**Hand-over after visit: motion platform for ride centres**

The customer runs simulator centres. It owns the machines, and its own technicians repair them on site with hand tools. It wants a low six-axis motion platform that carries a one-person cockpit. We expect to build 100 a year.

**Payload:** 150 kg including the rider. Its centre lies up to 500 mm above the mounting face, and its inertia is up to 60 kg m² about its own centre.

**Motion, one axis at a time from mid height:**
- heave ±80 mm; surge and sway ±85 mm
- roll and pitch ±20°; yaw ±18°
- through mid height: 240 mm/s heave, 60°/s tilt
- tilt acceleration 350°/s², also at full tilt

**Cockpit fixing** (x across, y to the rear, from the centre):
- M10 at (±49, 113) and M8 at (±113, 190), both repeated every 120°
- four M8 screws from above at x ±102, y 125 and −73

**Size:** mounting face at most 520 mm above the floor when parked, so that riders can climb in. Floor area 1400 × 1300 mm without the cabinet's plugs. Mass up to 340 kg.

**Supply:** 230 V single phase, 1.7 kW on average. Inverters, controller and stop circuit stand in a separate cabinet, which is another project. No cable may run to the cockpit side.

**Use:** indoors, 10 to 35 °C, six hours of riding a day. Riders step on the covers outside the mounting face (1 kN) and kick the sides (300 N). The public must see from every side that the machine is live.

**Safety:** with the power off, the rider stays where he is.

**Moving:** staff roll it across a level floor, then stand it firmly.

**Cost:** works cost of about EUR 12,000 without the cabinet. The customer compares this with the repair bill, so worn joints and drives must be replaceable one at a time.

**Design reasoning**

**What the legs must do**

I start with the tilt, because it sets both stroke and torque. If the upper joints stand 252 mm out from the centre, 20° moves them 252 × sin 20° = 86 mm each way, or 172 mm in all. That is more than the 160 mm of heave.

At 20° the payload's centre moves 500 × sin 20° = 171 mm sideways, which gives 1470 N × 0.171 m = 251 N m. Accelerating at 350°/s² (6.1 rad/s²) adds 6.1 × (60 + 150 × 0.5²) = 596 N m. With three pairs of legs at 252 mm, the worst leg carries 1470/6 + (251 + 596)/(3 × 0.252) = about 1370 N vertically.

**Staying under 520 mm**

The usual answer is six electric cylinders. For 172 mm plus a margin I need 200 mm of stroke, and nut, bearings and two joints add about 200 mm. Such a cylinder is 400 mm long when closed. Upright on a base 120 mm above the floor, with its joint 48 mm under the mounting face, it gives 568 mm. Slanting it saves height but costs stroke and force, and an efficient screw needs a brake as well.

So I lay the drives flat and let each turn a crank that lifts a link. With a 100 mm crank and 352 mm between link centres, 120° of crank lifts the plate by 201 mm. Parked, the face is at 465.5 mm. The lift per radian is greatest at the parked end, 125 mm, so the worst leg asks 1370 N × 0.125 m = 171 N m. Moving frame and links bring that to about 180 N m.

**Holding the rider without brakes**

A planetary gearbox with a servo motor wastes less power, but it needs a right-angle stage and a holding brake on each of six axes. The cost aim decides for a single worm stage. Its 26 mm worm in module 2 has a lead angle of atan(2/26) = 4.4°. I estimate the friction angle at rest at 7.7°, so it holds.

Size 063 with 50:1 and a 1 kW, 230 V motor gives 4 N m × 50 × 0.66 = 132 N m running. From rest I expect only 36% efficiency: 11.7 N m × 50 × 0.36 = 210 N m, against the 180 asked. At 1500 rpm the crank turns at 180°/s. Near mid height 60°/s of tilt needs about 130°/s, and 240 mm/s of heave needs 116°/s.

At speed the worm does not lock, so the cabinet has to ramp the cranks down before it cuts the power. A second absolute encoder on each crank's own axis lets the controller compare crank with motor.

The output shaft is 42CrMo4, 28 mm in the hollow wheel. The link force peaks at about 3.1 kN by estimate. At the hub's end its lever is 142 − 56 = 86 mm, so bending is 267 N m over 2155 mm³, or 124 MPa. Torsion at 210 N m brings the equivalent stress to 150 MPa, before the nut's pull of 25 kN and the notch effect of the 1.5 mm fillet, so I take quenched and tempered bar. Its fatigue strength at that fillet, with both included, has still to be worked out before release. The wheel's key sees 15 kN on 82 × 3 mm, or 61 MPa.

**Links that lean**

With 85 mm of surge a link leans by asin(101/352) = 17°, and combined motions ask more. An ordinary rod end stops at about 15°, so the lower joint is a high-misalignment spherical bearing with 35° of tilt.

The link is two 6 mm plates, 48.2 mm apart, bowed inward by about 50 mm. The bow leaves more room to the deck's edge when the top moves outward. A bowed link between two ball joints would spin about its own line, so the upper joint is a cardan: a cross pin between the plates and a 25 mm radial spindle in two composite bushes. The front bush takes 3.1 kN × 86/40 = 6.7 kN on 25 × 20 mm, or 13 MPa.

**Three modules, mostly flat steel**

One welded base about 1.27 m wide would have to go on a large mill to true six drive seats. I bolt up three equal modules instead. Each has a 10 mm base plate with doublers under two gearboxes, which sit on small milled risers. Three foot plates join the modules at the corners and carry feet, castors and crank stops. A centre plate ties the decks.

At 100 machines a year no part that we make exceeds 1200 pieces, which does not pay for casting or pressing tools. S235 sheet and plate, laser-cut and bent, therefore makes the base, covers, links and top, and this serves the cost aim most. Covers and walls are 5 mm. A 1 kN foot between deck screws 157 mm apart gives 39 N m, or 126 MPa where a hood's deck is 75 mm wide. The encoder covers are 3 mm.

The top is an 8 mm plate with three folded flanges. Cross plates and ribs are welded under it, and the cross plates' seats are bored before welding, so a jig must hold the six seats in line. Cranks and link eyes are milled from C45; spacers, housings and cardan spindles are turned. Cross pin and spindle journals are hardened and ground because they run in the bushes. Gearmotors, bearings, buffers, fans, lamps, feet and castors are bought.

**Cables**

Everything enters through the rear panel: six motor sockets, one signal socket and an earth stud. A steel guard, open below for the cables, covers the cabinet's plugs. A hub board between the rear motors supplies encoders, fans and lamps. A steel shelf over it carries four motor cables and keeps them off the 24 V leads. The other two motors are right behind the panel. Nothing runs to the top plate.

**Assembly and repair**

Each drive is built on the bench with shaft, crank and encoder, then screwed to its module from below. The modules are joined, the harness is laid while the bays are open from above, and the hoods go on. The centre plate follows, and its screws also hold a tread over each lamp. The top frame comes down on a hoist with six legs hanging from it, and one M12 screw joins each leg to its crank. The same screw frees a worn leg below; above, one M8 and four M6 screws release its spindle and housing. Seven of each hood's screws run into nuts that stay fast in the gearbox. The plug guard goes on last, with four screws.

**Check against the brief**

- **Payload and acceleration:** about 180 N m asked, 210 available. To be tested, because the starting efficiency is an estimate.
- **Ranges:** met. Heave −93.6/+105.3 mm, surge at least 103 mm, sway 96.8 mm, roll 24.5°, pitch at least 23°, yaw 21.8°.
- **Speeds at mid height:** met, with at most 130 of 180°/s at the crank.
- **Cockpit fixing:** met; the holes are in the top plate as given.
- **Size and mass:** met. 465.5 mm parked, within 1273 × 1232 mm with the plug guard, 285 kg.
- **Supply:** the motors suit 230 V, and no cable runs to the cockpit side. Lifting 185 kg at 240 mm/s takes 436 W/0.66 = 660 W at the motor shafts; the average over a ride is to be tested against 1.7 kW.
- **Six hours a day:** I estimate 87 N m r.m.s. on a hard ride against 130 rated, and each motor has a fan. To be tested warm.
- **Power off:** holds at rest by the angles above, to be tested with vibration. In motion it is missed until the cabinet can ramp the cranks down by itself. For lost mains its DC buses must store the ramp's energy; for a failed inverter, rest contacts must put braking resistors on the motor.
- **Steps and kicks:** met for the decks, with 126 MPa, and for the sides: 300 N between a panel's screws, 434 mm apart, gives 33 N m, or 81 MPa on the 97 mm of height that the hand hold leaves. The lamps lie where riders step, so a 5 mm steel tread bridges each. Its seven straps, 12 mm wide, stand 5 mm clear of the lens and leave 60% of it in sight. A heel rests on at least two of them: 500 N on a span of 80 mm gives 10 N m, or 200 MPa as a plain beam, and S235 yields at 235. The cabinet's plugs stand out 59 mm at the rear, and their cables need 45 more to turn down, so a steel guard reaches 115 mm out over them. 1 kN in the middle of its 270 mm top gives 67 N m, or 156 MPa without counting its front; on its edge it pulls each upper M5 screw with 115/(2 × 0.075) = 770 N.
- **Standing:** 20° of tilt moves the common centre by 150 × 171/435 = 59 mm. Reversing there at 350°/s² adds (150 × 3.05 × 1.03 + 60 × 6.1)/4270 = 0.196 m. The feet's triangle reaches 279 mm, so about 24 mm is left. A rider of 100 kg who leans out 200 mm takes 100 × 200/435 = 46 mm, so M10 rods tie the six free holes in the base plates to the floor, wherever it stands. They come in the box, with threaded steel anchors that sit flush in concrete: with the rods out, the machine rolls over them. Each rod has a nut above and below the plate, which hangs 120 mm up and would bend if it were only pulled down. A floor that isn't concrete needs anchors of its own. To be tested.
- **Rolling:** three 150 kg castors carry 285 kg. They hang 1 mm off the floor until the feet are wound up. Met.
- **Live warning:** a red lamp on each of three sides. The hoods stand higher than the lamps, and the treads' straps cross them, so the view from the sides and corners is to be tested.
- **Repair on site:** missed until stands and props hold the machine; legs and drives then come off singly with hand tools. The reach to the upper joints under the top plate, a drive's way out past the centre plate, and the time, are to be tested.
- **Cost:** not costed. Worm drives without brakes and untooled sheet parts serve it.

Some weak spots still need a cure. There is no upper stop: a crank can pass its dead centre. Past 52° at a cardan spindle a link meets the top plate; I estimate that full motion needs 43°, and only the controller keeps it there. Each crank needs a buffered upper stop; as a leaning leg stretches earlier, the stop circuit must also watch all six crank encoders together itself, and trip sooner the faster they turn. Both limits have to be worked out. The gearbox screws are reached from below, two of each four through holes in the foot plate, so changing a drive means working under the machine. Stands must carry the base, and props the top plate while a leg is off; how to raise it with hand tools has to be worked out.

Not yet in the model that follows:

- holding up its release: the output shaft's fatigue calculation, upper stops, encoder watch, the box's floor rods, nuts and anchors, the cabinet's energy store for the ramp and its braking resistors with rest contacts
- due before the first repair: stands and props

design.py (build123d, millimetres) builds the pieces and their assembly, and ends with product, the parts list, where each made piece names the folder of its shop programs. Its other words: bodies: what moves as one, the first standing still; joins: how the copies of a body hold; joints: a tree, each at 0 in the pose drawn; stops: copies that meet at the end of a range; loops: pins that close a linkage; couples: gears, screws, belts and cables; cables: drawn only; order: each copy with the way it comes from, and how far; show: about six seconds of the product at work; carries: the load of its use; yearly: how many are made in a year; spec: the ratings, loads, sizes and flows of such a product; drives: what moves each axis; tools: tool points with their payload. Part 1 of 3:

FILE: design.py
"""Six-axis low-profile motion platform for a 150 kg cockpit.

Three side modules, joined by foot plates and a centre plate, each hold two worm gearmotors. Six cranks lift six
bowed links, with a ball joint below and a cardan above. 

A module's coordinates: x along the side, y outward, z up, zero midway between its two gearboxes on the cranks' level.
A housing's coordinates are the same, with zero in the middle of its gearbox. Corner pieces have y outward too."""

import math
from functools import cache

from build123d import *


# ---------------------------------------------------------------- mechanism
HEIGHT = 465.5  # floor to top plate, parked
GEAR_X, GEAR_Y, AXLE_Z = 333, 378, 263  # a gearbox from the middle of its side, from the centre, and above the floor
CRANK, LINK = 100, 352  # between centres
CARDAN_X, CARDAN_Y, CARDAN_DROP = 55, 252, 48  # upper joint in an arm of the top plate, and under its face
BALL_OUT = 142  # lower joint from the gearbox's middle
TRAVEL = (-2, 120)  # degrees of crank from parked: from its buffer to 4 short of the stretched leg, 201 mm of heave
RATIO = 50  # worm stage
SIDES, CORNERS, HANDS = (0, 120, 240), (60, 180, 300), (1, -1)

LINK_RISE = GEAR_Y - BALL_OUT - CARDAN_Y  # the ball lies a little further in than the cardan
LINK_RUN = math.sqrt(LINK**2 - LINK_RISE**2)
_across, _up = CARDAN_X - GEAR_X, HEIGHT - CARDAN_DROP - AXLE_Z
_span = math.hypot(_across, _up)
_parked = math.atan2(_up, _across) + math.acos((_span**2 + CRANK**2 - LINK_RUN**2) / (2 * _span * CRANK))
CRANK_ANGLE = math.degrees(_parked)
LINK_SLOPE = math.degrees(math.atan2(_up - CRANK * math.sin(_parked), CRANK * math.cos(_parked) - _across))

# ---------------------------------------------------------------- stock and screws
PLATE, SHEET, COVER = 10, 5, 3
BEND_R = 5
BEND_OUT = BEND_R + SHEET
GAP = 0.5  # between panels that meet
CLEAR = {3: 3.4, 4: 4.5, 5: 5.5, 6: 6.6, 8: 9, 10: 11}  # ISO 273 medium
PITCH = {3: 0.5, 4: 0.7, 5: 0.8, 6: 1, 8: 1.25, 10: 1.5, 12: 1.75, 24: 3}
PIN_HOLE = 8.5  # ISO 273 fine, for M8 in the moving parts
GRIP = 0.01  # interference at a bearing's seat; shoulders hold the ring
SLIP = 0.02  # off a shaft that is pushed into an H7 bore
LEAD = 0.5  # lead-in chamfers
CLINCH_HOLE, CLINCH_D, CLINCH_H, CLINCH_SHANK = 10.5, 12.7, 5.5, 2.2  # press-in nut M8

# ---------------------------------------------------------------- worm gearbox, size 063, worm underneath
GEAR_HALF, GEAR_FOOT, GEAR_SIDE, GEAR_PAD = 72, 102, 51.5, 14  # axis to top and back, to the foot, to a side; pads
GEAR_FACE, GEAR_HUB = 53, 56  # to the ring of holes, and to the hollow shaft's end
GEAR_RING, GEAR_BORE, GEAR_SPIGOT, GEAR_SPIGOT_T = 95, 28, 80, 2.5
GEAR_LUG, SQUARE_NUT = 8, (13, 6.5)  # the pads at their plain holes; DIN 557 M8, which lies in the pocket over each foot
SET_NUT, SET_COLLAR = (13, 6), (10, 2)  # pull-in nut M8 and its knurled collar; the gearbox is ordered with the holes of top and back at that size
GEAR_RECESS, GEAR_RIB, GEAR_RIB_Z, GEAR_BOSS = 60, 3, (36, 45, 54, 63), 11  # between the pads; ribs on the motor's side; round the side covers
GEAR_HOLE_X, GEAR_HOLE_Y, GEAR_HOLE_LOW = 50, 42.5, -80
WORM_DROP, GEAR_INPUT, INPUT_FLANGE = 63, 95, 10
WHEEL_D, WORM_D, TOOTH_PLAY = 100, 26, 0.4  # pitch surfaces: module 2 and one start give a lead angle of 4.4 degrees
WHEEL_HUB_D, WORM_NECK_D, WORM_COLLAR = 45, 25, (30, 6)
WHEEL_BEARING, WORM_BEARING = (75, 16, 24), (47, 12, 48)  # 6009 and 6005: outside, width, from the middle
WHEEL_SEAL, WORM_SEAL = (65, 8, 42), (40, 7, 80)  # likewise
PLUG_SEAT, PLUG_LOW, PLUG_D = 64, -12, 12
GEAR_DRUM, GEAR_CHEEK, GEAR_WEB, GEAR_TUBE, GEAR_THREAD = 124, 44, 35.5, 58, 16  # round the wheel, its half width, the webs', round the worm
GEAR_FEET = [(x, y) for x in (GEAR_HOLE_X, -GEAR_HOLE_X) for y in (GEAR_HOLE_Y, -GEAR_HOLE_Y)]
GEAR_BACK = [(y, z) for z in (GEAR_HOLE_X, GEAR_HOLE_LOW) for y in (GEAR_HOLE_Y, -GEAR_HOLE_Y)]
RING_HOLES = [(GEAR_RING / 2 * math.cos(k * math.pi / 4), GEAR_RING / 2 * math.sin(k * math.pi / 4)) for k in range(8)]

# ---------------------------------------------------------------- AC servo motor, flange 80
MOTOR_FLANGE, MOTOR_FLANGE_T, MOTOR_BOLTS, MOTOR_SPIGOT, MOTOR_SPIGOT_T = 80, 8, 90, 70, 3
MOTOR_SHAFT, MOTOR_SHAFT_L, MOTOR_KEY, MOTOR_KEY_L, MOTOR_KEY_TOP = 14, 30, 5, 20, 9
MOTOR_L, MOTOR_COWL, MOTOR_CORNER, STATOR_BORE, STATOR_END = 160, 35, 25, 48, 15
SOCKET_Y, SOCKET_AT, SOCKET_L = 58, 100, 30  # its angled socket, which points to the tail
MOTOR_PLUG = (23, 26, 45, 10)  # thread, across, length, depth of the thread
MOTOR_SCREW = (6, 16)
MOTOR_HOLES = [(x * MOTOR_BOLTS / math.sqrt(8), y * MOTOR_BOLTS / math.sqrt(8)) for x in HANDS for y in HANDS]

# ---------------------------------------------------------------- base
BASE_TOP = -124
FOOT_PLATE_Z = AXLE_Z + BASE_TOP - 3 * PLATE
BASE_END, BASE_OUT, BASE_IN, BASE_RAIL = 440, 102, -73, -106
JOIN_BOLTS = [(427.5, 80), (427.5, -48)]  # base plate, doubler and foot plate
ANCHOR_HOLE = (262, 123)
DOUBLER_SCREW = (140, 85)
DOUBLER_NOTCHES, NOTCH_DEEP = [((415, 15), 90, 50), ((377, 101), 0, 50), ((289, 122), -50, 24)], 6  # in its edge: middle, slant, length
MOTOR_WELL = (80, 250, -45, 70)  # under each motor: from and to x, from and to y
TONGUE_HALF, TONGUE_END = 40, -165  # carries the cable clips
EARTH_SCREWS, BOND_SCREW = [(-42, 92), (-20, 92)], (4, 92)  # M6 and M8, on a bare strip
RISER_L, RISER_W, RISER_T = 124, 120, 25
RISER_SEAT, RISER_CHANNEL = -GEAR_FOOT - BASE_TOP, 2 * GEAR_SIDE + 0.4
FOOT_R, FOOT_LUG, FOOT_PLATE_IN = 558, 30, 385
FOOT_D, FOOT_STUD, FOOT_TALL, FOOT_HEX = 65, 24, 197, 36
SOLE_D, SOLE_T = 62, 1.5
FOOT_WASHER, FOOT_SPRING = (25, 56, 3), (24.5, 40, 5)
CASTOR_R, CASTOR_D, CASTOR_W, CASTOR_H, CASTOR_TRAIL = 440, 80, 30, 108, 36
CASTOR_PLATE, CASTOR_HOLES, CASTOR_T = (100, 85, 3), (80, 60), 2.5
CASTOR_HUB, CASTOR_AXLE, CASTOR_RACE, CASTOR_CROWN, CASTOR_TREAD = 40, 10, 64, 13, 4

# ---------------------------------------------------------------- housings and panels
HOOD_IN, HOOD_OUT = -59, 100
SHOULDER_X, SHOULDER_SKEW, SHOULDER_ANGLE = (-98.5, -84), (17, 6), 72  # its bend, in and out; how it widens; slope
DECK_Z = 7  # top of the flanges that the decks lie on
DECK_SCREW_X, CENTRE_SCREW_X, DECK_SCREW_Y = 131, 66, (99, -58)
DECK_END, DECK_NOTCH = 100, 135
SEAM = [(HOOD_OUT - BEND_R, -37), (88, -37), (18, -77), (18, BASE_TOP + GAP)]  # hood against frame, in the end wall
LIP_SCREWS, LIP_TONGUE = [(-5, 80), (-5, 42)], (30, 62)  # hood to frame; the tongue that takes the inner one, wide and long
FRAME_KNEE, FRAME_TAB = (-83, -106), 23
COVER_SCREWS = [(x, z) for x in (-65, 53) for z in (57.5, -108)]
ANGLE_Y, ANGLE_W, ANGLE_LEG, ANGLE_SCREW = 74, 24, 38, 26
PANEL_Y, PANEL_HALF, PANEL_LOW, PANEL_FLANGE = 114, 225, -132, (212, 26)
PANEL_SCREWS = [(217, -10), (217, -69)]
INNER_Y, INNER_HALF, INNER_FLANGE = -70, 200, 24
INNER_SCREWS = [(x, -93) for x in (-188, -58, 58, 188)]
CABLE_HOLE, CABLE_BORE, CABLE_Z = 50, 42, -72
WALL_R, WALL_IN, WALL_TOP = 509.5, 473, 73  # centre wall: its face, its top flange's edge and half width
WING_HALF = 22  # centre wall: a wing's half height
CENTRE_DROP, CENTRE_ARM, CENTRE_CREST, CENTRE_WEB, CENTRE_HOLE = 27, 83, 300, 145, 100
LAMP_Y, LAMP_SIZE, LENS_SIZE, LAMP_SCREW_X = 20, (196, 60, 17), (180, 42, 6), 70
LAMP_HOLE, LAMP_OUTLET, LAMP_PLUG = 10, 14, (8, 10, 30, 6)  # its M8 socket stands through the hole
TREAD_HALF, TREAD_HIGH, TREAD_FOOT, TREAD_END = 96, 30, 40, (75, 88)  # half length, underside over the deck, from the lamp's middle to a leg's foot, last corner
TREAD_SLOTS = [(16.5, 21, 136), (49.5, 21, 136), (78, 12, 108)]  # between its straps, in line with the vents: middle, width, length
FAN_X, FAN_S, FAN_T, FAN_P, FAN_DUCT, FAN_HUB, FAN_OPENING, GUARD_WIRE = 130, 92, 25, 82.5, 88, 37, 80, 1.6

# ---------------------------------------------------------------- electrics
POWER_FLANGE, POWER_HOLES, POWER_CUT, POWER_BACK, POWER_NOSE = 35, 28, 27, 32, 24  # M23, one for each motor; the motor's plug passes the cut
POWER_PITCH, POWER_ROWS = 46, (-32, -80)
POWER_AT = [*[(-s * POWER_PITCH, POWER_ROWS[1]) for s in HANDS], *[((n - 1.5) * POWER_PITCH, POWER_ROWS[0]) for n in range(4)]]  # the rear motors' cables cross, for slack
STUD_AT = (112, -100)
GUARD_HALF, GUARD_OUT, GUARD_TOP, GUARD_DEEP, GUARD_FLANGE = 130, 105, -10, 100, 22  # clears the cabinet's plugs and the bend of their cables
GUARD_SCREWS = [(s * 156, z) for s in HANDS for z in (-40, -95)]
SIGNAL_Z, SIGNAL_FLANGE, SIGNAL_HOLES, SIGNAL_CUT, SIGNAL_BACK = -98, 26, 19.8, 20, 12  # M23
BOARD_T, STANDOFF, STANDOFF_STUD, STANDOFF_THREAD = 1.6, 15, 6, 6
BRACKET_T, BRACKET_BORE, BRACKET_SEAT = 8, 42, GEAR_SPIGOT_T + GAP
ENCODER_BOARD, ENCODER_SOCKET, BOARD_HOLE, BOARD_CORNER = (40, 66), (-13, 0), 3.2, 3
ENCODER_POSTS = [(0, s * 27) for s in HANDS]
HUB_Y, HUB_BOARD = 8, (140, 90)
HUB_PILLARS, HUB_SCREWS, PILLAR = [(s * x, y) for x, y in ((64, 39), (26, 4)) for s in HANDS], [(s * 64, -39) for s in HANDS], 50
HUB_POSTS = HUB_PILLARS + HUB_SCREWS
SHELF_CORNER, SHELF_LANES, SHELF_CLIP_Y, SHELF_CLIP_SCREW, MOTOR_CABLE = 22, (44, 14, -14, -44), -14, 12.5, 8  # over the hub board, in its coordinates
HUB_TRUNK = (0, 33)
HUB_ENCODERS = [(x, -33) for x in (-9, 9, 27, 45, -45, -27)]
HUB_FANS = [(x, -12) for x in (-13, 13, 39, 52, -52, -39)]
HUB_LAMPS = [(x, -12) for x in (0, 26, -26)]
CLIP_X, CLIP_Y, CLIP_D, CLIP_SCREW, CLIP_T = 12, -150, 18, 17, 2
LEAD_CLIP_X, LEAD_CLIP_D, LEAD_CLIP_SCREW = -46, 4, 11
SOCKET_FLANGE_T = 3
EARTH_LUG, BOND_LUG = (6.4, 12, 0.8, 21, 5), (8.4, 16, 1.2, 26, 7)  # hole, ring, thickness, reach, barrel
MAGNET_D, MAGNET_T, HOLDER_D, HOLDER_IN, HOLDER_OUT, HOLDER_SEAT = 6, 3, 12, 6, 5.5, 8
MAGNET_POCKET = MAGNET_D + 0.1  # room for the glue

# ---------------------------------------------------------------- shaft, crank and lower joint
SHAFT_TAIL, COLLAR_D, COLLAR_END, STUB_D, SHAFT_FILLET = 68, 40, 65, 30, 1.5
SHAFT_THREAD, SHAFT_PITCH, SHAFT_RELIEF, SHAFT_NUT = 25, 1.5, (22.7, 3), (38, 10)
KEY_W, KEY_H, KEY_SEAT, KEY_HUB, WHEEL_KEY, CRANK_KEY = 8, 7, 4, 3.3, 90, 36  # DIN 6885
CRANK_GRIP, PIN_GRIP = 0.05, 0.03  # interference of the shaft and of the pin in the crank
BORE_GROOVE, RING_WALL, RING_GAP = (44.5, 1.85), 3.25, 10  # DIN 472 groove; the radial width and the gap of the snap ring in it
CRANK_FACE, CRANK_T, CRANK_HUB, CRANK_TIP, CRANK_BOSS, CRANK_EDGE = 110, 25, 76, 48, 56, 2
CRANK_L = CRANK_FACE - COLLAR_END
CRANK_LEAN = math.asin((CRANK_HUB - CRANK_TIP) / 2 / CRANK)  # of its flanks
CRANK_WASHER = (PIN_HOLE, 42, 4)
INDEX_D, INDEX_ANGLE = 8, math.radians(270 - CRANK_ANGLE)
INDEX_HOLES = [(GEAR_RING / 2 * math.cos(INDEX_ANGLE), s * GEAR_RING / 2 * math.sin(INDEX_ANGLE)) for s in HANDS]
PIN_SHANK, PIN_SEAT, PIN_COLLAR, PIN_BORE = 20, 6.5, 32, 12.1
PIN_OUT = BALL_OUT - CRANK_FACE
BALL_BORE, BALL_D, BALL_NECK, BALL_W, RACE_D, RACE_W = 12, 35.5, 19, 34, 42, 13  # high-misalignment spherical bearing
TAP_DEPTH = 18  # M8 in shaft ends

# ---------------------------------------------------------------- stop under each crank
BUFFER_D, BUFFER_T, BUFFER_THREAD, BUFFER_STUD = 25, 15, 6, 18
STOP_T, STOP_FACE, STOP_BACK, STOP_REACH = 25, 30, 42, 85  # the last along the crank's flank
STOP_Y, STOP_FLOOR, STOP_SCREWS = CRANK_T / 2 - CRANK_FACE, BASE_TOP - 2 * PLATE, (17, 33)
STOP_ANGLE = CRANK_ANGLE - TRAVEL[0] + 90 - math.degrees(CRANK_LEAN)  # square to that flank

# ---------------------------------------------------------------- link and cardan
LINK_T, LINK_W, LINK_GAP, LINK_END, LINK_BEND = 6, 40, 48.2, 329, 100
LINK_SPINE = [(0, 0), (47, 5), (187, -68), (320, -22)]
LINK_SLOTS, LINK_SLOT_W, LINK_SPACERS, SPACER_D = [(141, 32), (213, 32), (272, 24)], 19, (97, 246), 18
EYE_D, EYE_T, EYE_LIP, EYE_LIP_D, EYE_SHANK = 58, 22, 3, 38, 67
EYE_BOLTS = [(296, -20), (316, -20)]
BLOCK, BLOCK_IN, BLOCK_OUT = 45, 26, 28
BUSH_BORE, BUSH_D, BUSH_L, BUSH_FLANGE, BUSH_WALL = 20, 23, 11.5, 30, 1.5
TRUNNION_D, TRUNNION_L, PIN_PLAY = 16, 5.5, 0.04
SPINDLE_D, HOUSING_BORE, SPINDLE_BUSH_L, SPINDLE_FLANGE = 25, 28, 21.5, 35
SPINDLE_NECK, SPINDLE_FILLET, END_PLAY = 34, 1.2, 0.05
HOUSING_D, HOUSING_NOSE = 56, 36
HOUSING_TAIL, HOUSING_END = 44, 96
SPINDLE_SHOULDER, SPINDLE_END = HOUSING_NOSE - BUSH_WALL - END_PLAY, HOUSING_END + BUSH_WALL + END_PLAY
HOUSING_FLANGE, HOUSING_SQUARE, HOUSING_FLANGE_T, HOUSING_SCREWS = 80, 62, 8, 48

# ---------------------------------------------------------------- top frame
TOP_T, TOP_BEND_R, TOP_REACH, TOP_ARM, TOP_WAIST = 8, 7, 311, 125, 210
TOP_FLANGE_HALF, TOP_FLANGE_DEEP, TOP_OPENING = 86, 60, 60
TRIANGLE_W, TRIANGLE_H, TRIANGLE_PITCH = 41, 33, 45
TRIANGLE_TOP = 23.5
COCKPIT_HOLES = [(49, 113, CLEAR[10]), (113, 190, CLEAR[8])]  # in each arm
SEAT_HOLES = [(102, 125), (102, -73)]  # tapped M8
CROSS_Y, CROSS_HALF, CROSS_DEEP, CROSS_SLOT = 190, 102, 76, SPINDLE_D + 2
CROSS_CORNER = (18, 40)  # cut back, so that a link passes at its furthest lean
RIB_T, RIB_BEND_R, RIB_R, RIB_X, RIB_DEEP, RIB_END = 6, 8, 144, 96, 32, 58

# ---------------------------------------------------------------- screws: standard, thread, length
# Those without a spring washer or a lock nut go in with medium threadlocker. Threads, seats and clamped faces are masked from the powder.
CAP_HEAD = {3: (5.5, 3, 2.5), 4: (7, 4, 3), 5: (8.5, 5, 4), 6: (10, 6, 5), 8: (13, 8, 6), 10: (16, 10, 8), 12: (18, 12, 10)}  # across, high, key
BUTTON_HEAD = {5: (9.5, 2.75, 3), 6: (10.5, 3.3, 4), 8: (14, 4.4, 5)}
SUNK_HEAD = {5: (11.2, 3.1, 3)}
HEX_HEAD = {8: (13, 5.3)}
NUT = {8: (13, 6.8, 9.2), 10: (16, 8.4, 11.4), 24: (36, 21.5, 21.5)}  # across flats, hexagon's height, whole height
CAPTIVE_WASHERS = {4: (9, 0.8, 2), 6: (12, 1.6, 3.2), 8: (16, 1.6, 3.6), 10: (20, 2, 4.2)}  # the plain one across and thick, and both with the spring washer
PLAIN_WASHER, LARGE_WASHER = (8.4, 16, 1.6), (8.4, 24, 2)
CAP, SEMS, BUTTON, SUNK, HEX = "ISO4762", "DIN 6900", "ISO7380", "ISO10642", "ISO4017"
SCREWS = {
    "Castor bolt": (HEX, 8, 25), "Join bolt": (SEMS, 10, 50), "Doubler screw": (CAP, 8, 20), "Gearbox screw": (CAP, 8, 60), "Stop screw": (CAP, 8, 25),
    "Hood screw": (SEMS, 8, 25), "Wall screw": (SEMS, 8, 25), "Frame screw": (SEMS, 8, 25), "Lip screw": (SUNK, 5, 10),
    "Angle screw": (CAP, 6, 12), "Tie screw": (CAP, 5, 10), "Cover screw": (CAP, 5, 8), "Wing screw": (BUTTON, 8, 16),
    "Panel screw": (BUTTON, 5, 10), "Inner wall screw": (BUTTON, 6, 12), "Deck screw": (SEMS, 8, 20), "Centre plate screw": (SEMS, 8, 25), "Guard screw": (BUTTON, 5, 10),
    "Fan screw": (SEMS, 4, 35), "Lamp screw": (BUTTON, 5, 12), "Bracket screw": (CAP, 8, 20), "Encoder screw": (CAP, 3, 6), "Hub screw": (CAP, 3, 6),
    "Power socket screw": (CAP, 3, 8), "Signal socket screw": (CAP, 3, 8), "Earth screw": (SEMS, 6, 12), "Clip screw": (BUTTON, 5, 8), "Lead clip screw": (BUTTON, 5, 8),
    "Earth stud": (HEX, 8, 30), "Bonding screw": (SEMS, 8, 16), "Shelf screw": (CAP, 3, 8), "Shelf clip screw": (BUTTON, 5, 8),
    "Crank screw": (CAP, 8, 20), "Cap screw": (CAP, BALL_BORE, 80), "Link bolt": (SEMS, 8, 75),
    "Cross pin screw": (BUTTON, 8, 16), "Grease screw": (BUTTON, 8, 10), "Spindle screw": (BUTTON, 8, 20), "Housing screw": (CAP, 6, 16),
}

UP = (Align.CENTER, Align.CENTER, Align.MIN)
DOWN = (Align.CENTER, Align.CENTER, Align.MAX)
LEFT, RIGHT, OUT, IN, ABOVE, BELOW = (-1, 0, 0), (1, 0, 0), (0, 1, 0), (0, -1, 0), (0, 0, 1), (0, 0, -1)
SUBTRACT = Mode.SUBTRACT
COS30 = math.cos(math.radians(30))


# ================================================================ drawing aids
def outline(*corners):
    """A face through corners (x, y), or (x, y, radius) where they are rounded."""
    face = Face(Wire.make_polygon([c[:2] for c in corners]))
    for x, y, radius in (c for c in corners if len(c) == 3):
        face = face.fillet_2d(radius, [face.vertices().sort_by_distance((x, y, 0))[0]])
    return face


def symmetric(*half):
    """The corners of one half, and their mirror images across x = 0."""
    return [*half, *((-c[0], *c[1:]) for c in reversed(half) if c[0])]


def threefold(*third):
    """The corners of one third, three times round the centre."""
    return [(*tuple(Vector(c[:2]).rotate(Axis.Z, a))[:2], *c[2:]) for a in SIDES[:1] + SIDES[:0:-1] for c in third]


def in_corner(x, y, *radius):
    """A point of a module in the coordinates of the foot plate under it."""
    return (COS30 * (y + GEAR_Y) - x / 2, COS30 * x + (y + GEAR_Y) / 2 - FOOT_R, *radius)


def fold(flat, a, b, angle, t=SHEET, r=BEND_R):
    """Bends the sheet that stands on plane flat, along its edge a to b, upward by angle. Gives the plane of the next
    flat: x along the bend from a, y away from it. The sheet so far lies to the right of a to b."""
    start, end = flat.from_local_coords(a), flat.from_local_coords(b)
    edge = Plane(start, x_dir=end - start, z_dir=flat.z_dir)
    centre = start + flat.z_dir * (t + r if angle > 0 else -r)
    axis = Axis(centre, edge.x_dir * math.copysign(1, angle))
    section = Face(Wire.make_polygon([start, end, end + flat.z_dir * t, start + flat.z_dir * t]))
    add(Solid.revolve(section, abs(angle), axis))
    turn = Axis((0, 0, 0), axis.direction)
    return Plane(centre + (start - centre).rotate(turn, abs(angle)), edge.x_dir, edge.z_dir.rotate(turn, abs(angle)))


def setback(radius, angle):
    """From the sharp corner of two faces to the start of their bend."""
    return radius * math.tan(math.radians(angle / 2))


def onto(plane, *corners):
    """Corners (x, y, z), or (x, y, z, radius), as they lie on a sketch plane."""
    return [(*tuple(plane.to_local_coords(Vector(c[:3])))[:2], *c[3:]) for c in corners]


def holes(d, places):
    with Locations(*places):
        Circle(d / 2, mode=SUBTRACT)


def square(x, y=None):
    return [(i * x / 2, j * (y or x) / 2) for i in HANDS for j in HANDS]


def turned(*profile):
    """Revolves (diameter, z) points about the z axis."""
    revolve(Plane.XZ * outline(*[(d / 2, *rest) for d, *rest in profile]), Axis.Z)


def tapped(z, way, depth=TAP_DEPTH, d=8, place=Pos()):
    """A blind thread on the place's z axis from the face at z, with its tap drill's hole and point."""
    core, deep = (6.8 if d == 8 else d - PITCH[d]) / 2, depth + 2 * PITCH[d]
    section = [(0, 0), (d / 2, 0), (d / 2, depth), (core, depth), (core, deep), (0, deep + core * math.tan(math.radians(31)))]
    revolve(place * (Plane.XZ * outline(*[(r, z + way * h) for r, h in section])), Axis.Z.located(place), mode=SUBTRACT)


def keyway(bore, length, z=0):
    """A hub's keyway toward +x, from z upward."""
    with Locations((bore / 4 + KEY_HUB / 2, 0, z)):
        Box(bore / 2 + KEY_HUB, KEY_W, length, align=UP, mode=SUBTRACT)


def lead_in(d, z, way, place=(0, 0), size=LEAD):
    """Chamfers the mouth of a bore; way is 1 where the metal lies above z."""
    with Locations((*place, z + way * size / 2)):
        Cone(d / 2 + size * (way > 0), d / 2 + size * (way < 0), size, mode=SUBTRACT)


def at(x=0, y=0, z=0, way=(0, 0, 1), x_dir=None):
    """A place whose z axis points the given way."""
    return Plane(origin=(x, y, z), x_dir=x_dir, z_dir=way).location


def other_hand(part):
    with BuildPart() as twin:
        add(part)
        mirror(about=Plane.YZ, mode=Mode.REPLACE)
    return twin.part


# ================================================================ base
BASE_FLANK = [(335, 98, 40), (385, 104, 40)]
BASE_LUGS = [(BASE_END, BASE_OUT, 5), (BASE_END, 66, 5), (415, 66, 15), (415, -32, 15), (BASE_END, -32, 8), (BASE_END, -62, 8), (410, BASE_IN, 10)]


def make_base_plate():
    near, far, low, high = MOTOR_WELL
    edge = PANEL_Y - GAP
    with BuildPart() as plate:
        with BuildSketch():
            add(outline(*symmetric((PANEL_HALF + 5, edge), (238, 139, 5), (278, 139, 8), (304, 110, 20), *BASE_FLANK, *BASE_LUGS,
                                   (INNER_HALF + 25, BASE_IN, 10), (INNER_HALF + 3, BASE_RAIL, 8), (TONGUE_HALF, BASE_RAIL, 8), (TONGUE_HALF, TONGUE_END, 8))))
            with Locations(*symmetric(((near + far) / 2, (low + high) / 2))):
                RectangleRounded(far - near, high - low, 20, mode=SUBTRACT)  # the motors' air leaves by them
            for s in HANDS:
                holes(CLEAR[10], [(s * x, y) for x, y in (*JOIN_BOLTS, ANCHOR_HOLE)])
                holes(CLEAR[8], [(s * (GEAR_X + x), y) for x, y in GEAR_FEET])
                holes(8, [(s * DOUBLER_SCREW[0], DOUBLER_SCREW[1])])
                holes(6, [(s * (GEAR_X + GEAR_HALF - ANGLE_SCREW), ANGLE_Y)])
            holes(6, INNER_SCREWS + EARTH_SCREWS)
            holes(8, [BOND_SCREW])
            holes(5, symmetric((CLIP_X + CLIP_SCREW, CLIP_Y)))
            holes(3, [(x, HUB_Y - y) for x, y in HUB_POSTS])  # the rear one carries the hub board
        extrude(amount=PLATE)
    return plate.part


def make_doubler():
    """Stiffens the base plate under a gearbox; turned over, it serves the other hand."""
    arm_x, arm_y = DOUBLER_SCREW
    with BuildPart() as doubler:
        with BuildSketch() as plan:
            with Locations((-GEAR_X, 0)):
                add(outline((arm_x - 15, arm_y + 14, 8), (228, arm_y + 14, 10), (244, 136, 5), (276, 136, 8), (304, 102, 20), *BASE_FLANK,
                            *BASE_LUGS, (258, BASE_IN, 10), (258, arm_y - 14, 20), (arm_x - 15, arm_y - 14, 8)))
            for (x, y), slant, length in DOUBLER_NOTCHES:
                with Locations((x - GEAR_X, y)):
                    RectangleRounded(length, 2 * NOTCH_DEEP, 2, rotation=slant, mode=SUBTRACT)
            holes(CLEAR[10], [(x - GEAR_X, y) for x, y in (*JOIN_BOLTS, ANCHOR_HOLE)])
            holes(CLEAR[8], [*GEAR_FEET, (arm_x - GEAR_X, arm_y)])
        extrude(plan.sketch, PLATE)
    return doubler.part


def make_foot_plate():
    """Joins two modules at a corner, and carries the castor, the foot and two stops. Its short M24 thread bears the foot's 3 kN 15 times over."""
    heel = GEAR_X + 22
    half = [(FOOT_LUG - 6, FOOT_LUG, 22), (FOOT_LUG + 6, -4, 18), in_corner(BASE_END, -48, 30), in_corner(BASE_END, BASE_OUT, 5),
            in_corner(heel, BASE_OUT, 8), in_corner(heel, -62, 10), in_corner(GEAR_X, -78, 10), (58, FOOT_PLATE_IN - FOOT_R, 15)]
    with BuildPart() as plate:
        with BuildSketch():
            add(outline(*symmetric(*half)))
            holes(FOOT_STUD, [(0, 0)])
            holes(CLEAR[10], symmetric(*[in_corner(*at) for at in JOIN_BOLTS]))
            holes(18, symmetric(*[in_corner(GEAR_X + x, y) for x, y in GEAR_FEET[:2]]))  # round the gearbox screws' heads
            holes(CLEAR[8], [(x, y + CASTOR_R - FOOT_R) for x, y in square(*CASTOR_HOLES)])
            holes(CLEAR[8], symmetric(*[in_corner(GEAR_X + x, STOP_Y) for x in STOP_SCREWS]))
        extrude(amount=PLATE)
    return plate.part


def make_riser():
    """Lifts a gearbox clear of the base plate, and locates its foot between two cheeks"""
    with BuildPart() as riser:
        Box(RISER_L, RISER_W, RISER_T, align=UP)
        with Locations((0, 0, RISER_SEAT)):
            Box(RISER_L, RISER_CHANNEL, RISER_T, align=UP, mode=SUBTRACT)
        chamfer(riser.faces().group_by(Axis.Z)[-1].edges().filter_by(Axis.X).filter_by(lambda e: abs(e.center().Y) < GEAR_SIDE + 1), 2 * LEAD)
        with Locations(*GEAR_FEET):
            Hole(CLEAR[8] / 2)
    return riser.part


BUFFER_SEAT = Rot(0, 0, STOP_ANGLE) * at(CRANK_HUB / 2 + BUFFER_T, -STOP_REACH, 0, LEFT, OUT)
STOP_THREADS = [(BUFFER_SEAT, BUFFER_THREAD, BUFFER_STUD + 2), *[(at(x, STOP_FLOOR, 0, IN), 8, TAP_DEPTH) for x in STOP_SCREWS]]  # place, thread, depth


def stop_blank():
    high, low = ((BUFFER_SEAT * Pos(s * STOP_FACE / 2, 0)).position for s in HANDS)
    with BuildPart() as blank:
        with BuildSketch():
            add(outline((high.X, high.Y, 2), (low.X, low.Y, 3), (low.X, STOP_FLOOR), (STOP_BACK, STOP_FLOOR), (STOP_BACK, high.Y - 10, 5)))
        extrude(amount=STOP_T / 2, both=True)
    return blank.part


def make_stop_block():
    """Holds a buffer to the crank's flank, just under parked. Zero is on the shaft; turned round, it serves the other hand"""
    with BuildPart() as block:
        add(stop_blank())
        for place, d, depth in STOP_THREADS:
            tapped(0, -1, depth, d, place)
    return block.part


# ================================================================ housings and panels
@cache
def make_hood_right():
    """End wall, top, sloping shoulder and deck of a housing, in one sheet."""
    top = Plane.XY.offset(GEAR_HALF)
    knee, low = GEAR_HALF - BEND_R, BASE_TOP + GAP
    inner, outer = (SHOULDER_X[0], HOOD_IN), (SHOULDER_X[1], HOOD_OUT)
    width = math.dist(inner, outer)
    tilt = math.radians(SHOULDER_ANGLE)
    fall = (GEAR_HALF - DECK_Z - (BEND_R + BEND_OUT) * (1 - math.cos(tilt))) / math.sin(tilt)
    left, right = -SHOULDER_SKEW[0], width + SHOULDER_SKEW[1]
    edge = SEAM[0][0] - GAP
    with BuildPart() as hood:
        with BuildSketch(top):
            add(outline(inner, (knee, HOOD_IN), (knee, edge), (knee - 5, HOOD_OUT), outer))
            SlotOverall(56, 26, rotation=90, mode=SUBTRACT)  # over the breather
            holes(CLEAR[8], GEAR_FEET)
        extrude(amount=SHEET)
        with Locations(*[(x, y, GEAR_HALF + SHEET) for x, y in LIP_SCREWS]):
            CounterSinkHole(CLEAR[5] / 2, 5.6, counter_sink_angle=90)

        wall = fold(top, (knee, edge), (knee, HOOD_IN), -90)
        seam = [(edge, SEAM[1][1] + 1), (SEAM[1][0] - GAP, SEAM[1][1] + 1, 6), (SEAM[2][0] - 1, SEAM[2][1] + GAP, 7), (SEAM[3][0] - 1, low)]
        window = [(0, -30, 6), (13, -14, 4), (24, -14, 5), (24, 30, 5)]
        with BuildSketch(wall):
            add(outline(*onto(wall, *[(0, *c) for c in ((edge, knee), *seam, (HOOD_IN, low), (HOOD_IN, knee))])))
            add(outline(*onto(wall, *[(0, *c) for c in symmetric(*window)])), mode=SUBTRACT)  # to the oil plug
            holes(CLEAR[8], onto(wall, *[(0, y, z) for y, z in GEAR_BACK if y < 0 or z > 0]))
        extrude(amount=SHEET)

        shoulder = fold(top, inner, outer, -SHOULDER_ANGLE)
        with BuildSketch(shoulder):
            add(outline((0, 0), (width, 0), (right, fall), (left, fall)))
            add(outline((27, 13, 5), (137, 13, 5), (139, 44, 5), (18, 44, 5)), mode=SUBTRACT)  # hand hold
        extrude(amount=SHEET)

        deck = fold(shoulder, (left, fall), (right, fall), SHOULDER_ANGLE)
        rim = [(PANEL_FLANGE[0] - 6, PANEL_Y - 1), (DECK_END, PANEL_Y - 1, 3), (DECK_NOTCH, 62, 12), (DECK_NOTCH, -38, 12), (DECK_END, INNER_Y - 3, 3)]
        with BuildSketch(deck):
            add(outline((0, 0), (right - left, 0), *onto(deck, *[(c[0] - GEAR_X, c[1], 0, *c[2:]) for c in rim])))
            holes(CLEAR[8], onto(deck, *[(DECK_SCREW_X - GEAR_X, y, 0) for y in DECK_SCREW_Y]))
        extrude(amount=SHEET)
    return hood.part


def make_hood_left():
    return other_hand(make_hood_right())


@cache
def make_frame_right():
    """A housing's outer side: it wraps the lower corner of the end wall, and steps out to carry the side panel."""
    side = Plane.XZ.offset(-HOOD_OUT - SHEET)
    low, high, knee = BASE_TOP + GAP, GEAR_HALF - BEND_OUT, GEAR_HALF - BEND_R
    run, step = FRAME_KNEE[0] - FRAME_KNEE[1], PANEL_Y - HOOD_OUT - SHEET
    angle = math.degrees(math.atan2(step, run))
    start = FRAME_KNEE[0] + setback(BEND_R, angle)
    slant = math.hypot(run, step) - setback(BEND_R + BEND_OUT, angle)
    ledge, brow = DECK_Z - BEND_OUT - GAP, 16
    with BuildPart() as frame:
        with BuildSketch(side):
            add(outline((start, low), (knee, low), (knee, high), (start, high)))
            with Locations((-6, -20)):
                RectangleRounded(90, 124, 12, mode=SUBTRACT)  # to the encoder
            holes(5, COVER_SCREWS)
        extrude(amount=SHEET)

        end = fold(side, (knee, SEAM[0][1]), (knee, low), 90)
        with BuildSketch(end):
            add(outline(*onto(end, (0, *SEAM[0]), (0, *SEAM[1], 6), (0, *SEAM[2], 6), (0, *SEAM[3]), (0, SEAM[0][0], low))))
            holes(CLEAR[8], onto(end, (0, GEAR_HOLE_Y, GEAR_HOLE_LOW)))
            holes(CLEAR[5], onto(end, (0, ANGLE_Y, BASE_TOP + ANGLE_SCREW)))
        extrude(amount=SHEET)

        lip = fold(side, (-60, high), (50, high), 90)  # under the hood
        with BuildSketch(lip):
            with Locations((110 / 2, 0)):
                add(outline(*symmetric((110 / 2, 0), (110 / 2, 28, 6), (LIP_TONGUE[0] / 2, 28, 6), (LIP_TONGUE[0] / 2, LIP_TONGUE[1], 6))))
            holes(5, onto(lip, *[(x, y, 0) for x, y in LIP_SCREWS]))
        extrude(amount=SHEET)

        ramp = fold(side, (start, low), (start, high), -angle)
        with BuildSketch(ramp):
            add(outline((0, 0), (high - low, 0), (high - low, 7), (brow - low, slant), (0, slant)))
        extrude(amount=SHEET)
        tab = fold(ramp, (0, slant), (brow - low, slant), angle)
        with BuildSketch(tab):
            add(outline((0, 0), (brow - low, 0), (ledge - low, 6), (ledge - low, FRAME_TAB, 3), (0, FRAME_TAB, 3)))
            holes(5, onto(tab, *[(x - GEAR_X, 0, z) for x, z in PANEL_SCREWS]))
        extrude(amount=SHEET)
    return frame.part


def make_frame_left():
    return other_hand(make_frame_right())


def make_encoder_cover():
    left, right, low, high = FRAME_KNEE[0] + 2, GEAR_HALF - SHEET, BASE_TOP + 3, 66
    with BuildPart() as cover:
        with BuildSketch():
            add(outline((left, low, 3), (-46, low, 2), (-41, low + 7, 2), (14, low + 7, 2), (19, low, 2), (right, low, 3), (right, -84, 4), (right - 9, -75, 4),
                        (right - 9, 26, 4), (right, 35, 4), (right, high, 3), (left, high, 3)))
            holes(CLEAR[5], COVER_SCREWS)
        extrude(amount=COVER)
    return cover.part


def make_wall_angle():
    """Ties the end wall down to the base plate"""
    leg = ANGLE_LEG - BEND_OUT
    with BuildPart() as angle:
        with BuildSketch():
            add(outline(*[(-BEND_OUT - y, x, *r) for x, y, *r in symmetric((ANGLE_W / 2, 0), (ANGLE_W / 2, leg, 4))]))
            holes(CLEAR[6], [(-ANGLE_SCREW, 0)])
        extrude(amount=SHEET)
        upright = fold(Plane.XY, (-BEND_OUT, ANGLE_W / 2), (-BEND_OUT, -ANGLE_W / 2), 90)
        with BuildSketch(upright):
            add(outline((0, 0), (ANGLE_W, 0), (ANGLE_W, leg, 4), (0, leg, 4)))
            holes(5, [(ANGLE_W / 2, ANGLE_SCREW - BEND_OUT)])
        extrude(amount=SHEET)
    return angle.part


def make_centre_wall():
    """Closes a corner between two hoods. Its wings are screwed to the inner faces of both gearboxes."""
    heel = (WALL_R - (GEAR_Y - GEAR_FACE) / 2) / COS30  # where the wall's face meets the gearbox's
    half = in_corner(heel, -GEAR_FACE)[0] - setback(BEND_OUT, 60)
    root = heel - setback(BEND_OUT, 60) - GEAR_X
    low, high, reach = BASE_TOP + GAP, GEAR_HALF - BEND_R, root - GEAR_SPIGOT / 2 - GAP
    deep = WALL_R - BEND_OUT - WALL_IN
    with BuildPart() as wall:
        with BuildSketch(Plane.XZ):
            add(outline(*symmetric((45, low + 18, 8), (64, low), (half, low), (half, high - 12), (WALL_TOP, high))))
        extrude(amount=SHEET)
        top = fold(Plane.XZ, (-WALL_TOP, high), (WALL_TOP, high), 90)
        with BuildSketch(top):
            with Locations((WALL_TOP, 0)):
                add(outline(*symmetric((WALL_TOP, 0), (WALL_TOP + 5.5, 1), (WALL_TOP + 5.5 + (deep - 1) / 2 / COS30, deep, 1))))
        extrude(amount=SHEET)
        wing = fold(Plane.XZ, (half, WING_HALF), (half, -WING_HALF), 60)  # its screw lies clear of the crank's hub
        with BuildSketch(wing):
            add(outline((0, 0), (2 * WING_HALF, 0), (2 * WING_HALF, reach, 6), (0, reach, 6)))
            with Locations((WING_HALF, reach)):
                SlotCenterToCenter(2 * (reach - root + GEAR_RING / 2), PIN_HOLE, rotation=90, mode=SUBTRACT)
        extrude(amount=SHEET)
        split(bisect_by=Plane.YZ)
        mirror(about=Plane.YZ)
    return wall.part


def panel_blank():
    side = Plane.XZ.offset(-SHEET)
    half, deep = PANEL_FLANGE
    high = DECK_Z - BEND_OUT
    with BuildPart() as panel:
        with BuildSketch(side):
            add(outline(*symmetric((PANEL_HALF, PANEL_LOW, 2), (PANEL_HALF, high, 2))))
            holes(CLEAR[5], symmetric(*PANEL_SCREWS))
        extrude(amount=SHEET)
        flange = fold(side, (-half, high), (half, high), 90)
        with BuildSketch(flange):
            add(outline((0, 0), (2 * half, 0), (2 * half, deep, 4), (0, deep, 4)))
            holes(CLINCH_HOLE, onto(flange, *[(s * x, DECK_SCREW_Y[0] - PANEL_Y, 0) for s in HANDS for x in (DECK_SCREW_X, CENTRE_SCREW_X)]))
        extrude(amount=SHEET)
    return panel.part


def make_side_panel():
    with BuildPart() as panel:
        add(panel_blank())
        with BuildSketch(Plane.XZ):
            add(outline(*symmetric((69, -112, 7), (69, -96, 7), (22, -80, 30))))  # hand hold and air outlet
        extrude(amount=-SHEET, mode=SUBTRACT)
    return panel.part


def make_rear_panel():
    """The side panel that carries the sockets and the earth stud; it is bare under them"""
    with BuildPart() as panel:
        add(panel_blank())
        with BuildSketch(Plane.XZ):
            with Locations(*POWER_AT):
                Circle(POWER_CUT / 2)
                with Locations(*square(POWER_HOLES)):
                    Circle(3 / 2)
            with Locations(*GUARD_SCREWS):
                Circle(5 / 2)
            with Locations(STUD_AT):
                Circle(PIN_HOLE / 2)
            with Locations((0, SIGNAL_Z)):
                Circle(SIGNAL_CUT / 2)
                with Locations(*square(SIGNAL_HOLES)):
                    Circle(3 / 2)
        extrude(amount=-SHEET, mode=SUBTRACT)
    return panel.part


def make_inner_wall():
    """Guards the motors from the links, and carries their fans and the decks' inner edge."""
    low, high = BASE_TOP + BEND_OUT, DECK_Z - BEND_OUT
    with BuildPart() as wall:
        with BuildSketch(Plane.XZ):
            add(outline(*symmetric((INNER_HALF, low), (INNER_HALF, high))))
            holes(FAN_OPENING, symmetric((FAN_X, -WORM_DROP)))
            holes(4, symmetric(*[(FAN_X + x, z - WORM_DROP) for x, z in square(FAN_P)]))
            holes(CABLE_HOLE, [(0, CABLE_Z)])
        extrude(amount=SHEET)
        lip = outline((0, 0), (2 * INNER_HALF, 0), (2 * INNER_HALF, INNER_FLANGE, 4), (0, INNER_FLANGE, 4))
        top = fold(Plane.XZ, (-INNER_HALF, high), (INNER_HALF, high), -90)
        with BuildSketch(top):
            add(lip)
            holes(CLINCH_HOLE, onto(top, *[(s * x, DECK_SCREW_Y[1] - INNER_Y, 0) for s in HANDS for x in (DECK_SCREW_X, CENTRE_SCREW_X)]))
        extrude(amount=SHEET)
        foot = fold(Plane.XZ, (INNER_HALF, low), (-INNER_HALF, low), 90)
        with BuildSketch(foot):
            add(lip)
            holes(CLEAR[6], onto(foot, *[(x, y - INNER_Y, 0) for x, y in INNER_SCREWS]))
        extrude(amount=SHEET)
    return wall.part


def make_centre_plate():
    """Ties the three modules together. Each arm climbs to a deck, and carries a lamp there."""
    root = CENTRE_CREST - CENTRE_DROP - setback(BEND_OUT, 45)
    climb = CENTRE_DROP * math.sqrt(2) - setback(BEND_R + BEND_OUT, 45)
    crest = CENTRE_CREST + setback(BEND_R, 45)
    armpit = 2 * (CENTRE_WEB - COS30 * CENTRE_ARM)
    with BuildPart() as plate:
        with BuildSketch():
            add(outline(*threefold((-CENTRE_ARM, armpit, 20), (-CENTRE_ARM, root), (CENTRE_ARM, root), (CENTRE_ARM, armpit, 20))))
            add(outline(*threefold(*[(s * CENTRE_HOLE / 2 / COS30, CENTRE_HOLE, 30) for s in (-1, 1)])), mode=SUBTRACT)
        extrude(amount=SHEET)
        for side in SIDES:
            ramp = fold(Plane.XY.rotated((0, 0, side)), (-CENTRE_ARM, root), (CENTRE_ARM, root), 45)
            with BuildSketch(ramp):
                Rectangle(2 * CENTRE_ARM, climb, align=(Align.MIN, Align.MIN))
            extrude(amount=SHEET)
            deck = fold(ramp, (0, climb), (2 * CENTRE_ARM, climb), -45)
            with BuildSketch(deck.shift_origin(deck.from_local_coords((CENTRE_ARM, GEAR_Y - crest)))):
                add(outline(*symmetric((CENTRE_ARM, crest - GEAR_Y), (CENTRE_ARM, -52, 10), (104, -24, 10), (104, 60, 10), (72, PANEL_Y - 1, 4))))
                holes(CLEAR[8], symmetric(*[(CENTRE_SCREW_X, y) for y in DECK_SCREW_Y]))
                holes(CLEAR[5], symmetric((LAMP_SCREW_X, LAMP_Y)))
                holes(LAMP_HOLE, [(0, LAMP_Y)])
                with Locations((0, 68)), GridLocations(33, 10, 4, 4):
                    SlotOverall(26, SHEET, mode=SUBTRACT)  # vents
            extrude(amount=SHEET)
    return plate.part


def make_lamp_tread():
    """Carries a foot over a lamp, which is seen between its straps."""
    top = TREAD_FOOT - TREAD_HIGH / (2 * COS30) - setback(BEND_R, 60)
    leg = TREAD_HIGH / COS30 - setback(BEND_R + BEND_OUT, 60)
    toe = TREAD_FOOT + setback(BEND_OUT, 60)
    with BuildPart() as tread:
        with BuildSketch(Plane.XY.offset(TREAD_HIGH)):
            Rectangle(2 * TREAD_HALF, 2 * top)
        extrude(amount=SHEET)
        for turn in (0, 180):
            slope = fold(Plane.XY.rotated((0, 0, turn)).offset(TREAD_HIGH), (-TREAD_HALF, top), (TREAD_HALF, top), -60)
            with BuildSketch(slope):
                Rectangle(2 * TREAD_HALF, leg, align=(Align.MIN, Align.MIN))
            extrude(amount=SHEET)
            foot = fold(slope, (0, leg), (2 * TREAD_HALF, leg), 60)
            with BuildSketch(foot.shift_origin(foot.from_local_coords((TREAD_HALF, -toe)))):
                add(outline(*symmetric((TREAD_HALF, toe), (TREAD_HALF, 52, 5), (*TREAD_END, 5))))
            extrude(amount=SHEET)
        with BuildSketch():
            for x, width, length in TREAD_SLOTS:
                with Locations(*symmetric((x, 0))):
                    RectangleRounded(width, length, 4)
            with Locations(*symmetric(*[(CENTRE_SCREW_X, y - LAMP_Y) for y in DECK_SCREW_Y])):
                Circle(CLEAR[8] / 2)
        extrude(amount=TREAD_HIGH + SHEET, mode=SUBTRACT)
    return tread.part


def make_plug_guard():
    """Keeps feet off the cabinet's plugs; the cables leave below. Zero is on the rear panel's face."""
    nick = 6  # free corners between the bends
    top = Plane.XY.offset(GUARD_TOP)
    edge, back = GUARD_OUT - nick, BEND_OUT + nick
    reach = edge - BEND_OUT
    with BuildPart() as guard:
        with BuildSketch(top):
            add(outline((0, 1), (GUARD_HALF - back, 1), (GUARD_HALF, back), (GUARD_HALF, edge), (GUARD_HALF - nick, GUARD_OUT), (0, GUARD_OUT)))
        extrude(amount=SHEET)
        front = fold(top, (0, GUARD_OUT), (GUARD_HALF - nick, GUARD_OUT), -90)
        with BuildSketch(front):
            add(outline((0, 0), (GUARD_HALF - nick, 0), (GUARD_HALF - nick, GUARD_DEEP, 8), (0, GUARD_DEEP)))
        extrude(amount=SHEET)
        cheek = fold(top, (GUARD_HALF, edge), (GUARD_HALF, back), -90)
        with BuildSketch(cheek):
            add(outline((0, 0), (reach - nick, 0), (reach, nick), (reach, GUARD_DEEP), (0, GUARD_DEEP, 8)))
        extrude(amount=SHEET)
        flange = fold(cheek, (reach, GUARD_DEEP), (reach, nick), 90)
        with BuildSketch(flange):
            add(outline((0, 0), (GUARD_DEEP - nick, 0), (GUARD_DEEP - nick, GUARD_FLANGE, 5), (0, GUARD_FLANGE, 5)))
            holes(CLEAR[5], onto(flange, *[(x, 0, z) for x, z in GUARD_SCREWS if x > 0]))
        extrude(amount=SHEET)
        mirror(about=Plane.YZ)
    return guard.part


# ================================================================ encoder and boards
def bracket_blank():
    end, ear = GEAR_RING / 2 + 13, 9 - LEAD_CLIP_X
    with BuildPart() as blank:
        with BuildSketch():
            add(outline(*symmetric((14, -end, 6), (ear, -20, 8), (ear, 20, 8), (14, end, 6))))
            holes(5, [(LEAD_CLIP_X, LEAD_CLIP_SCREW)])
            holes(BRACKET_BORE, [(0, 0)])
            holes(CLEAR[8], [RING_HOLES[2], RING_HOLES[6]])
        extrude(amount=BRACKET_T)
    return blank.part

def make_encoder_bracket():
    """Sits on the gearbox's spigot (80 h8), which keeps the board's sensor within 0.25 of the magnet's axis. A clip on its ear relieves the plug."""
    with BuildPart() as bracket:
        add(bracket_blank())
        Cylinder((GEAR_SPIGOT + SLIP) / 2, BRACKET_SEAT, align=UP, mode=SUBTRACT)
        lead_in(GEAR_SPIGOT + SLIP, 0, 1)
        with Locations(*ENCODER_POSTS):
            Hole(3 / 2)
    return bracket.part


def make_encoder_board():
    with BuildPart() as board:
        with BuildSketch():
            RectangleRounded(*ENCODER_BOARD, BOARD_CORNER)
            holes(BOARD_HOLE, ENCODER_POSTS)
        extrude(amount=BOARD_T)
    return board.part


def make_hub_board():
    with BuildPart() as board:
        with BuildSketch():
            RectangleRounded(*HUB_BOARD, BOARD_CORNER)
            holes(BOARD_HOLE, HUB_POSTS)
        extrude(amount=BOARD_T)
    return board.part


def make_cable_shelf():
    """Stands over the hub board: four motor cables are clipped on top, the 24 V leads run underneath. Its cut corners let the rear motors' plugs out."""
    x, y = (side / 2 for side in HUB_BOARD)
    with BuildPart() as shelf:
        with BuildSketch():
            add(outline(*symmetric((x - SHELF_CORNER, -y, 5), (x, SHELF_CORNER - y, 5), (x, y, BOARD_CORNER))))
            holes(CLEAR[3], HUB_PILLARS)
            holes(5, [(lane + math.copysign(SHELF_CLIP_SCREW, lane), SHELF_CLIP_Y) for lane in SHELF_LANES])
        extrude(amount=COVER)
    return shelf.part


HOLDER_SPIGOT = HOLDER_D - 0.03  # room for the retaining compound
HOLDER_PROFILE = [(HOLDER_D - 1, HOLDER_IN), (HOLDER_SPIGOT, HOLDER_IN - 1), (HOLDER_SPIGOT, 0), (HOLDER_D + 3, 0), (HOLDER_D + 3, LEAD - HOLDER_OUT), (HOLDER_D + 2, -HOLDER_OUT)]


def make_magnet_holder():
    """Keeps the encoder's magnet, which is magnetised across its diameter, away from the steel of the shaft."""
    with BuildPart() as holder:
        turned((0, HOLDER_IN), *HOLDER_PROFILE, (0, -HOLDER_OUT))
        with Locations((0, 0, -HOLDER_OUT)):
            Cylinder(MAGNET_POCKET / 2, MAGNET_T, align=UP, mode=SUBTRACT)
    return holder.part


# ================================================================ shaft, crank and lower joint
def shaft_end(d, z, way):
    """The two profile points of a chamfered end; way is 1 where the metal lies above z."""
    return [(d - 2 * LEAD, z), (d, z + way * LEAD)][::way]


SEAT_START = 1 - GEAR_HUB  # inside the hub, so that the nut bears on the hub alone
RELIEF_AT = SEAT_START - SHAFT_RELIEF[1]
SHAFT_SEAT = [(SHAFT_THREAD - 2, -SHAFT_TAIL), (SHAFT_THREAD, 1 - SHAFT_TAIL), (SHAFT_THREAD, SEAT_START), *shaft_end(GEAR_BORE - SLIP, SEAT_START, 1),
              (GEAR_BORE - SLIP, GEAR_HUB, SHAFT_FILLET), *shaft_end(COLLAR_D, GEAR_HUB, 1)]
SHAFT_STUB = [*shaft_end(COLLAR_D, COLLAR_END, -1), (STUB_D + CRANK_GRIP, COLLAR_END, SHAFT_FILLET), *shaft_end(STUB_D + CRANK_GRIP, CRANK_FACE - GAP, -1)]
KEYS = [(GEAR_BORE, 0, WHEEL_KEY), (STUB_D, CRANK_FACE - 3 - CRANK_KEY / 2, CRANK_KEY)]  # on diameter, at z, length


def make_output_shaft():
    """Passes through the gearbox's hollow wheel (28 H8, DIN 6885 keyway). Its nut draws the collar against the hub with 25 kN"""
    with BuildPart() as shaft:
        turned((0, -SHAFT_TAIL), *SHAFT_SEAT, *SHAFT_STUB, (0, CRANK_FACE - GAP))
        with BuildSketch(Plane.XY.offset(RELIEF_AT)):
            Circle(GEAR_BORE)
            holes(SHAFT_RELIEF[0], [(0, 0)])
        extrude(amount=SHAFT_RELIEF[1], mode=SUBTRACT)
        for d, z, length in KEYS:
            with BuildSketch(Plane.YZ.offset(d / 2 - KEY_SEAT)):
                with Locations((0, z)):
                    SlotOverall(length, KEY_W, rotation=90)
            extrude(amount=KEY_H, mode=SUBTRACT)
        with Locations((0, 0, -SHAFT_TAIL)):
            Cylinder(HOLDER_D / 2, HOLDER_SEAT, align=UP, mode=SUBTRACT)
        lead_in(HOLDER_D, -SHAFT_TAIL, 1)
        tapped(CRANK_FACE - GAP, -1)
    return shaft.part


def make_crank():
    """Its outer face lies on z = 0, the boss points to the gearbox. The press fit alone carries 700 N m; the key clocks it."""
    with BuildPart() as crank:
        with BuildSketch():
            add(crank_outline())
        extrude(amount=-CRANK_T)
        chamfer(crank.faces().sort_by(Axis.Z)[-1].edges(), CRANK_EDGE)
        Cylinder(CRANK_BOSS / 2, CRANK_L, align=DOWN)
        Hole(STUB_D / 2)
        lead_in(STUB_D, 0, -1)
        lead_in(STUB_D, -CRANK_L, 1, size=SHAFT_FILLET)
        with Locations((CRANK, 0)):
            CounterBoreHole(BALL_BORE / 2, PIN_SHANK / 2, PIN_SEAT)
        lead_in(PIN_SHANK, 0, -1, (CRANK, 0))
        with Locations(*INDEX_HOLES):  # parked, one lies over the gearbox's lowest ring hole: pinned there, the encoders are zeroed
            Hole(INDEX_D / 2)
        keyway(STUB_D, CRANK_L, -CRANK_L)
    return crank.part


def crank_outline():
    hub, tip = [(x + d / 2 * math.sin(CRANK_LEAN), d / 2 * math.cos(CRANK_LEAN)) for x, d in ((0, CRANK_HUB), (CRANK, CRANK_TIP))]
    with BuildSketch() as plan:
        with BuildLine():
            ThreePointArc(hub, (-CRANK_HUB / 2, 0), (hub[0], -hub[1]))
            Line((hub[0], -hub[1]), (tip[0], -tip[1]))
            ThreePointArc((tip[0], -tip[1]), (CRANK + CRANK_TIP / 2, 0), tip)
            Line(tip, hub)
        make_face()
    return plan.sketch


def make_crank_washer():
    """It also closes the end of a cardan's spindle."""
    bore, d, t = CRANK_WASHER
    with BuildPart() as washer:
        turned((bore, 0), (d, 0), (d, t - 1), (d - 2, t), (bore, t))
    return washer.part


BALL_SEAT = PIN_OUT - BALL_W / 2
PIN_BACK = [*shaft_end(PIN_SHANK + PIN_GRIP, GAP - PIN_SEAT, 1), (PIN_SHANK + PIN_GRIP, 0), (PIN_COLLAR, 0)]
PIN_FRONT = [(PIN_COLLAR, 3), (BALL_NECK, BALL_SEAT - 4, 3), (BALL_NECK, BALL_SEAT)]


def make_crank_pin():
    """A tapered sleeve that stands the ball off the crank. The M12 screw clamps both with 40 kN, so it carries no bending itself"""
    with BuildPart() as pin:
        turned((PIN_BORE, PIN_BACK[0][1]), *PIN_BACK, *PIN_FRONT, (PIN_BORE, BALL_SEAT))
        lead_in(PIN_BORE, BALL_SEAT, -1)
    return pin.part


# ================================================================ link and cardan
def on_spine(x):
    """The place and heading on the link's middle line, x along the link."""
    (x0, y0), (x1, y1) = next((a, b) for a, b in zip(LINK_SPINE, LINK_SPINE[1:]) if x <= b[0])
    return Location((x, y0 + (y1 - y0) * (x - x0) / (x1 - x0)), math.degrees(math.atan2(y1 - y0, x1 - x0)))


LINK_BOLTS = [*(tuple(on_spine(x).position)[:2] for x in LINK_SPACERS), *EYE_BOLTS]


def make_link_plate():
    """Bowed inward, to pass the deck when the top plate moves out."""
    with BuildLine() as spine:
        FilletPolyline(*LINK_SPINE[:-1], (on_spine(LINK_SPINE[-1][0]) * Pos(LINK_W, 0)).position, radius=LINK_BEND)
    with BuildPart() as plate:
        with BuildSketch() as plan:
            SlotArc(spine.wire(), LINK_W)
            with Locations((LINK_END, 0)):
                Rectangle(LINK, LINK, align=(Align.MIN, Align.CENTER), mode=SUBTRACT)
            fillet(plan.vertices().group_by(Axis.X)[-1], 8)
            for x, length in LINK_SLOTS:
                with Locations(on_spine(x)):
                    RectangleRounded(length, LINK_SLOT_W, 6, mode=SUBTRACT)
            holes(TRUNNION_D, [(0, 0)])
            holes(PIN_HOLE, LINK_BOLTS)
        extrude(amount=LINK_T)
        lead_in(TRUNNION_D, LINK_T, -1)
        lead_in(TRUNNION_D, 0, 1)
    return plate.part


def make_link_spacer():
    with BuildPart() as spacer:
        turned((PIN_HOLE, 0), *shaft_end(SPACER_D, 0, 1), *shaft_end(SPACER_D, LINK_GAP, -1), (PIN_HOLE, LINK_GAP))
    return spacer.part


EYE_LOW = -RACE_W / 2 - EYE_LIP
EYE_HOLES = [(x - LINK_RUN, LINK_RISE - y) for x, y in EYE_BOLTS]  # along the link, and along the bore


def eye_outline():
    with BuildSketch() as plan:
        Circle(EYE_D / 2)
        Rectangle(EYE_SHANK, LINK_GAP, align=(Align.MAX, Align.CENTER))
        fillet(plan.vertices().group_by(Axis.X)[1], 9)
        fillet(plan.vertices().group_by(Axis.X)[0], 4)
    return plan.sketch
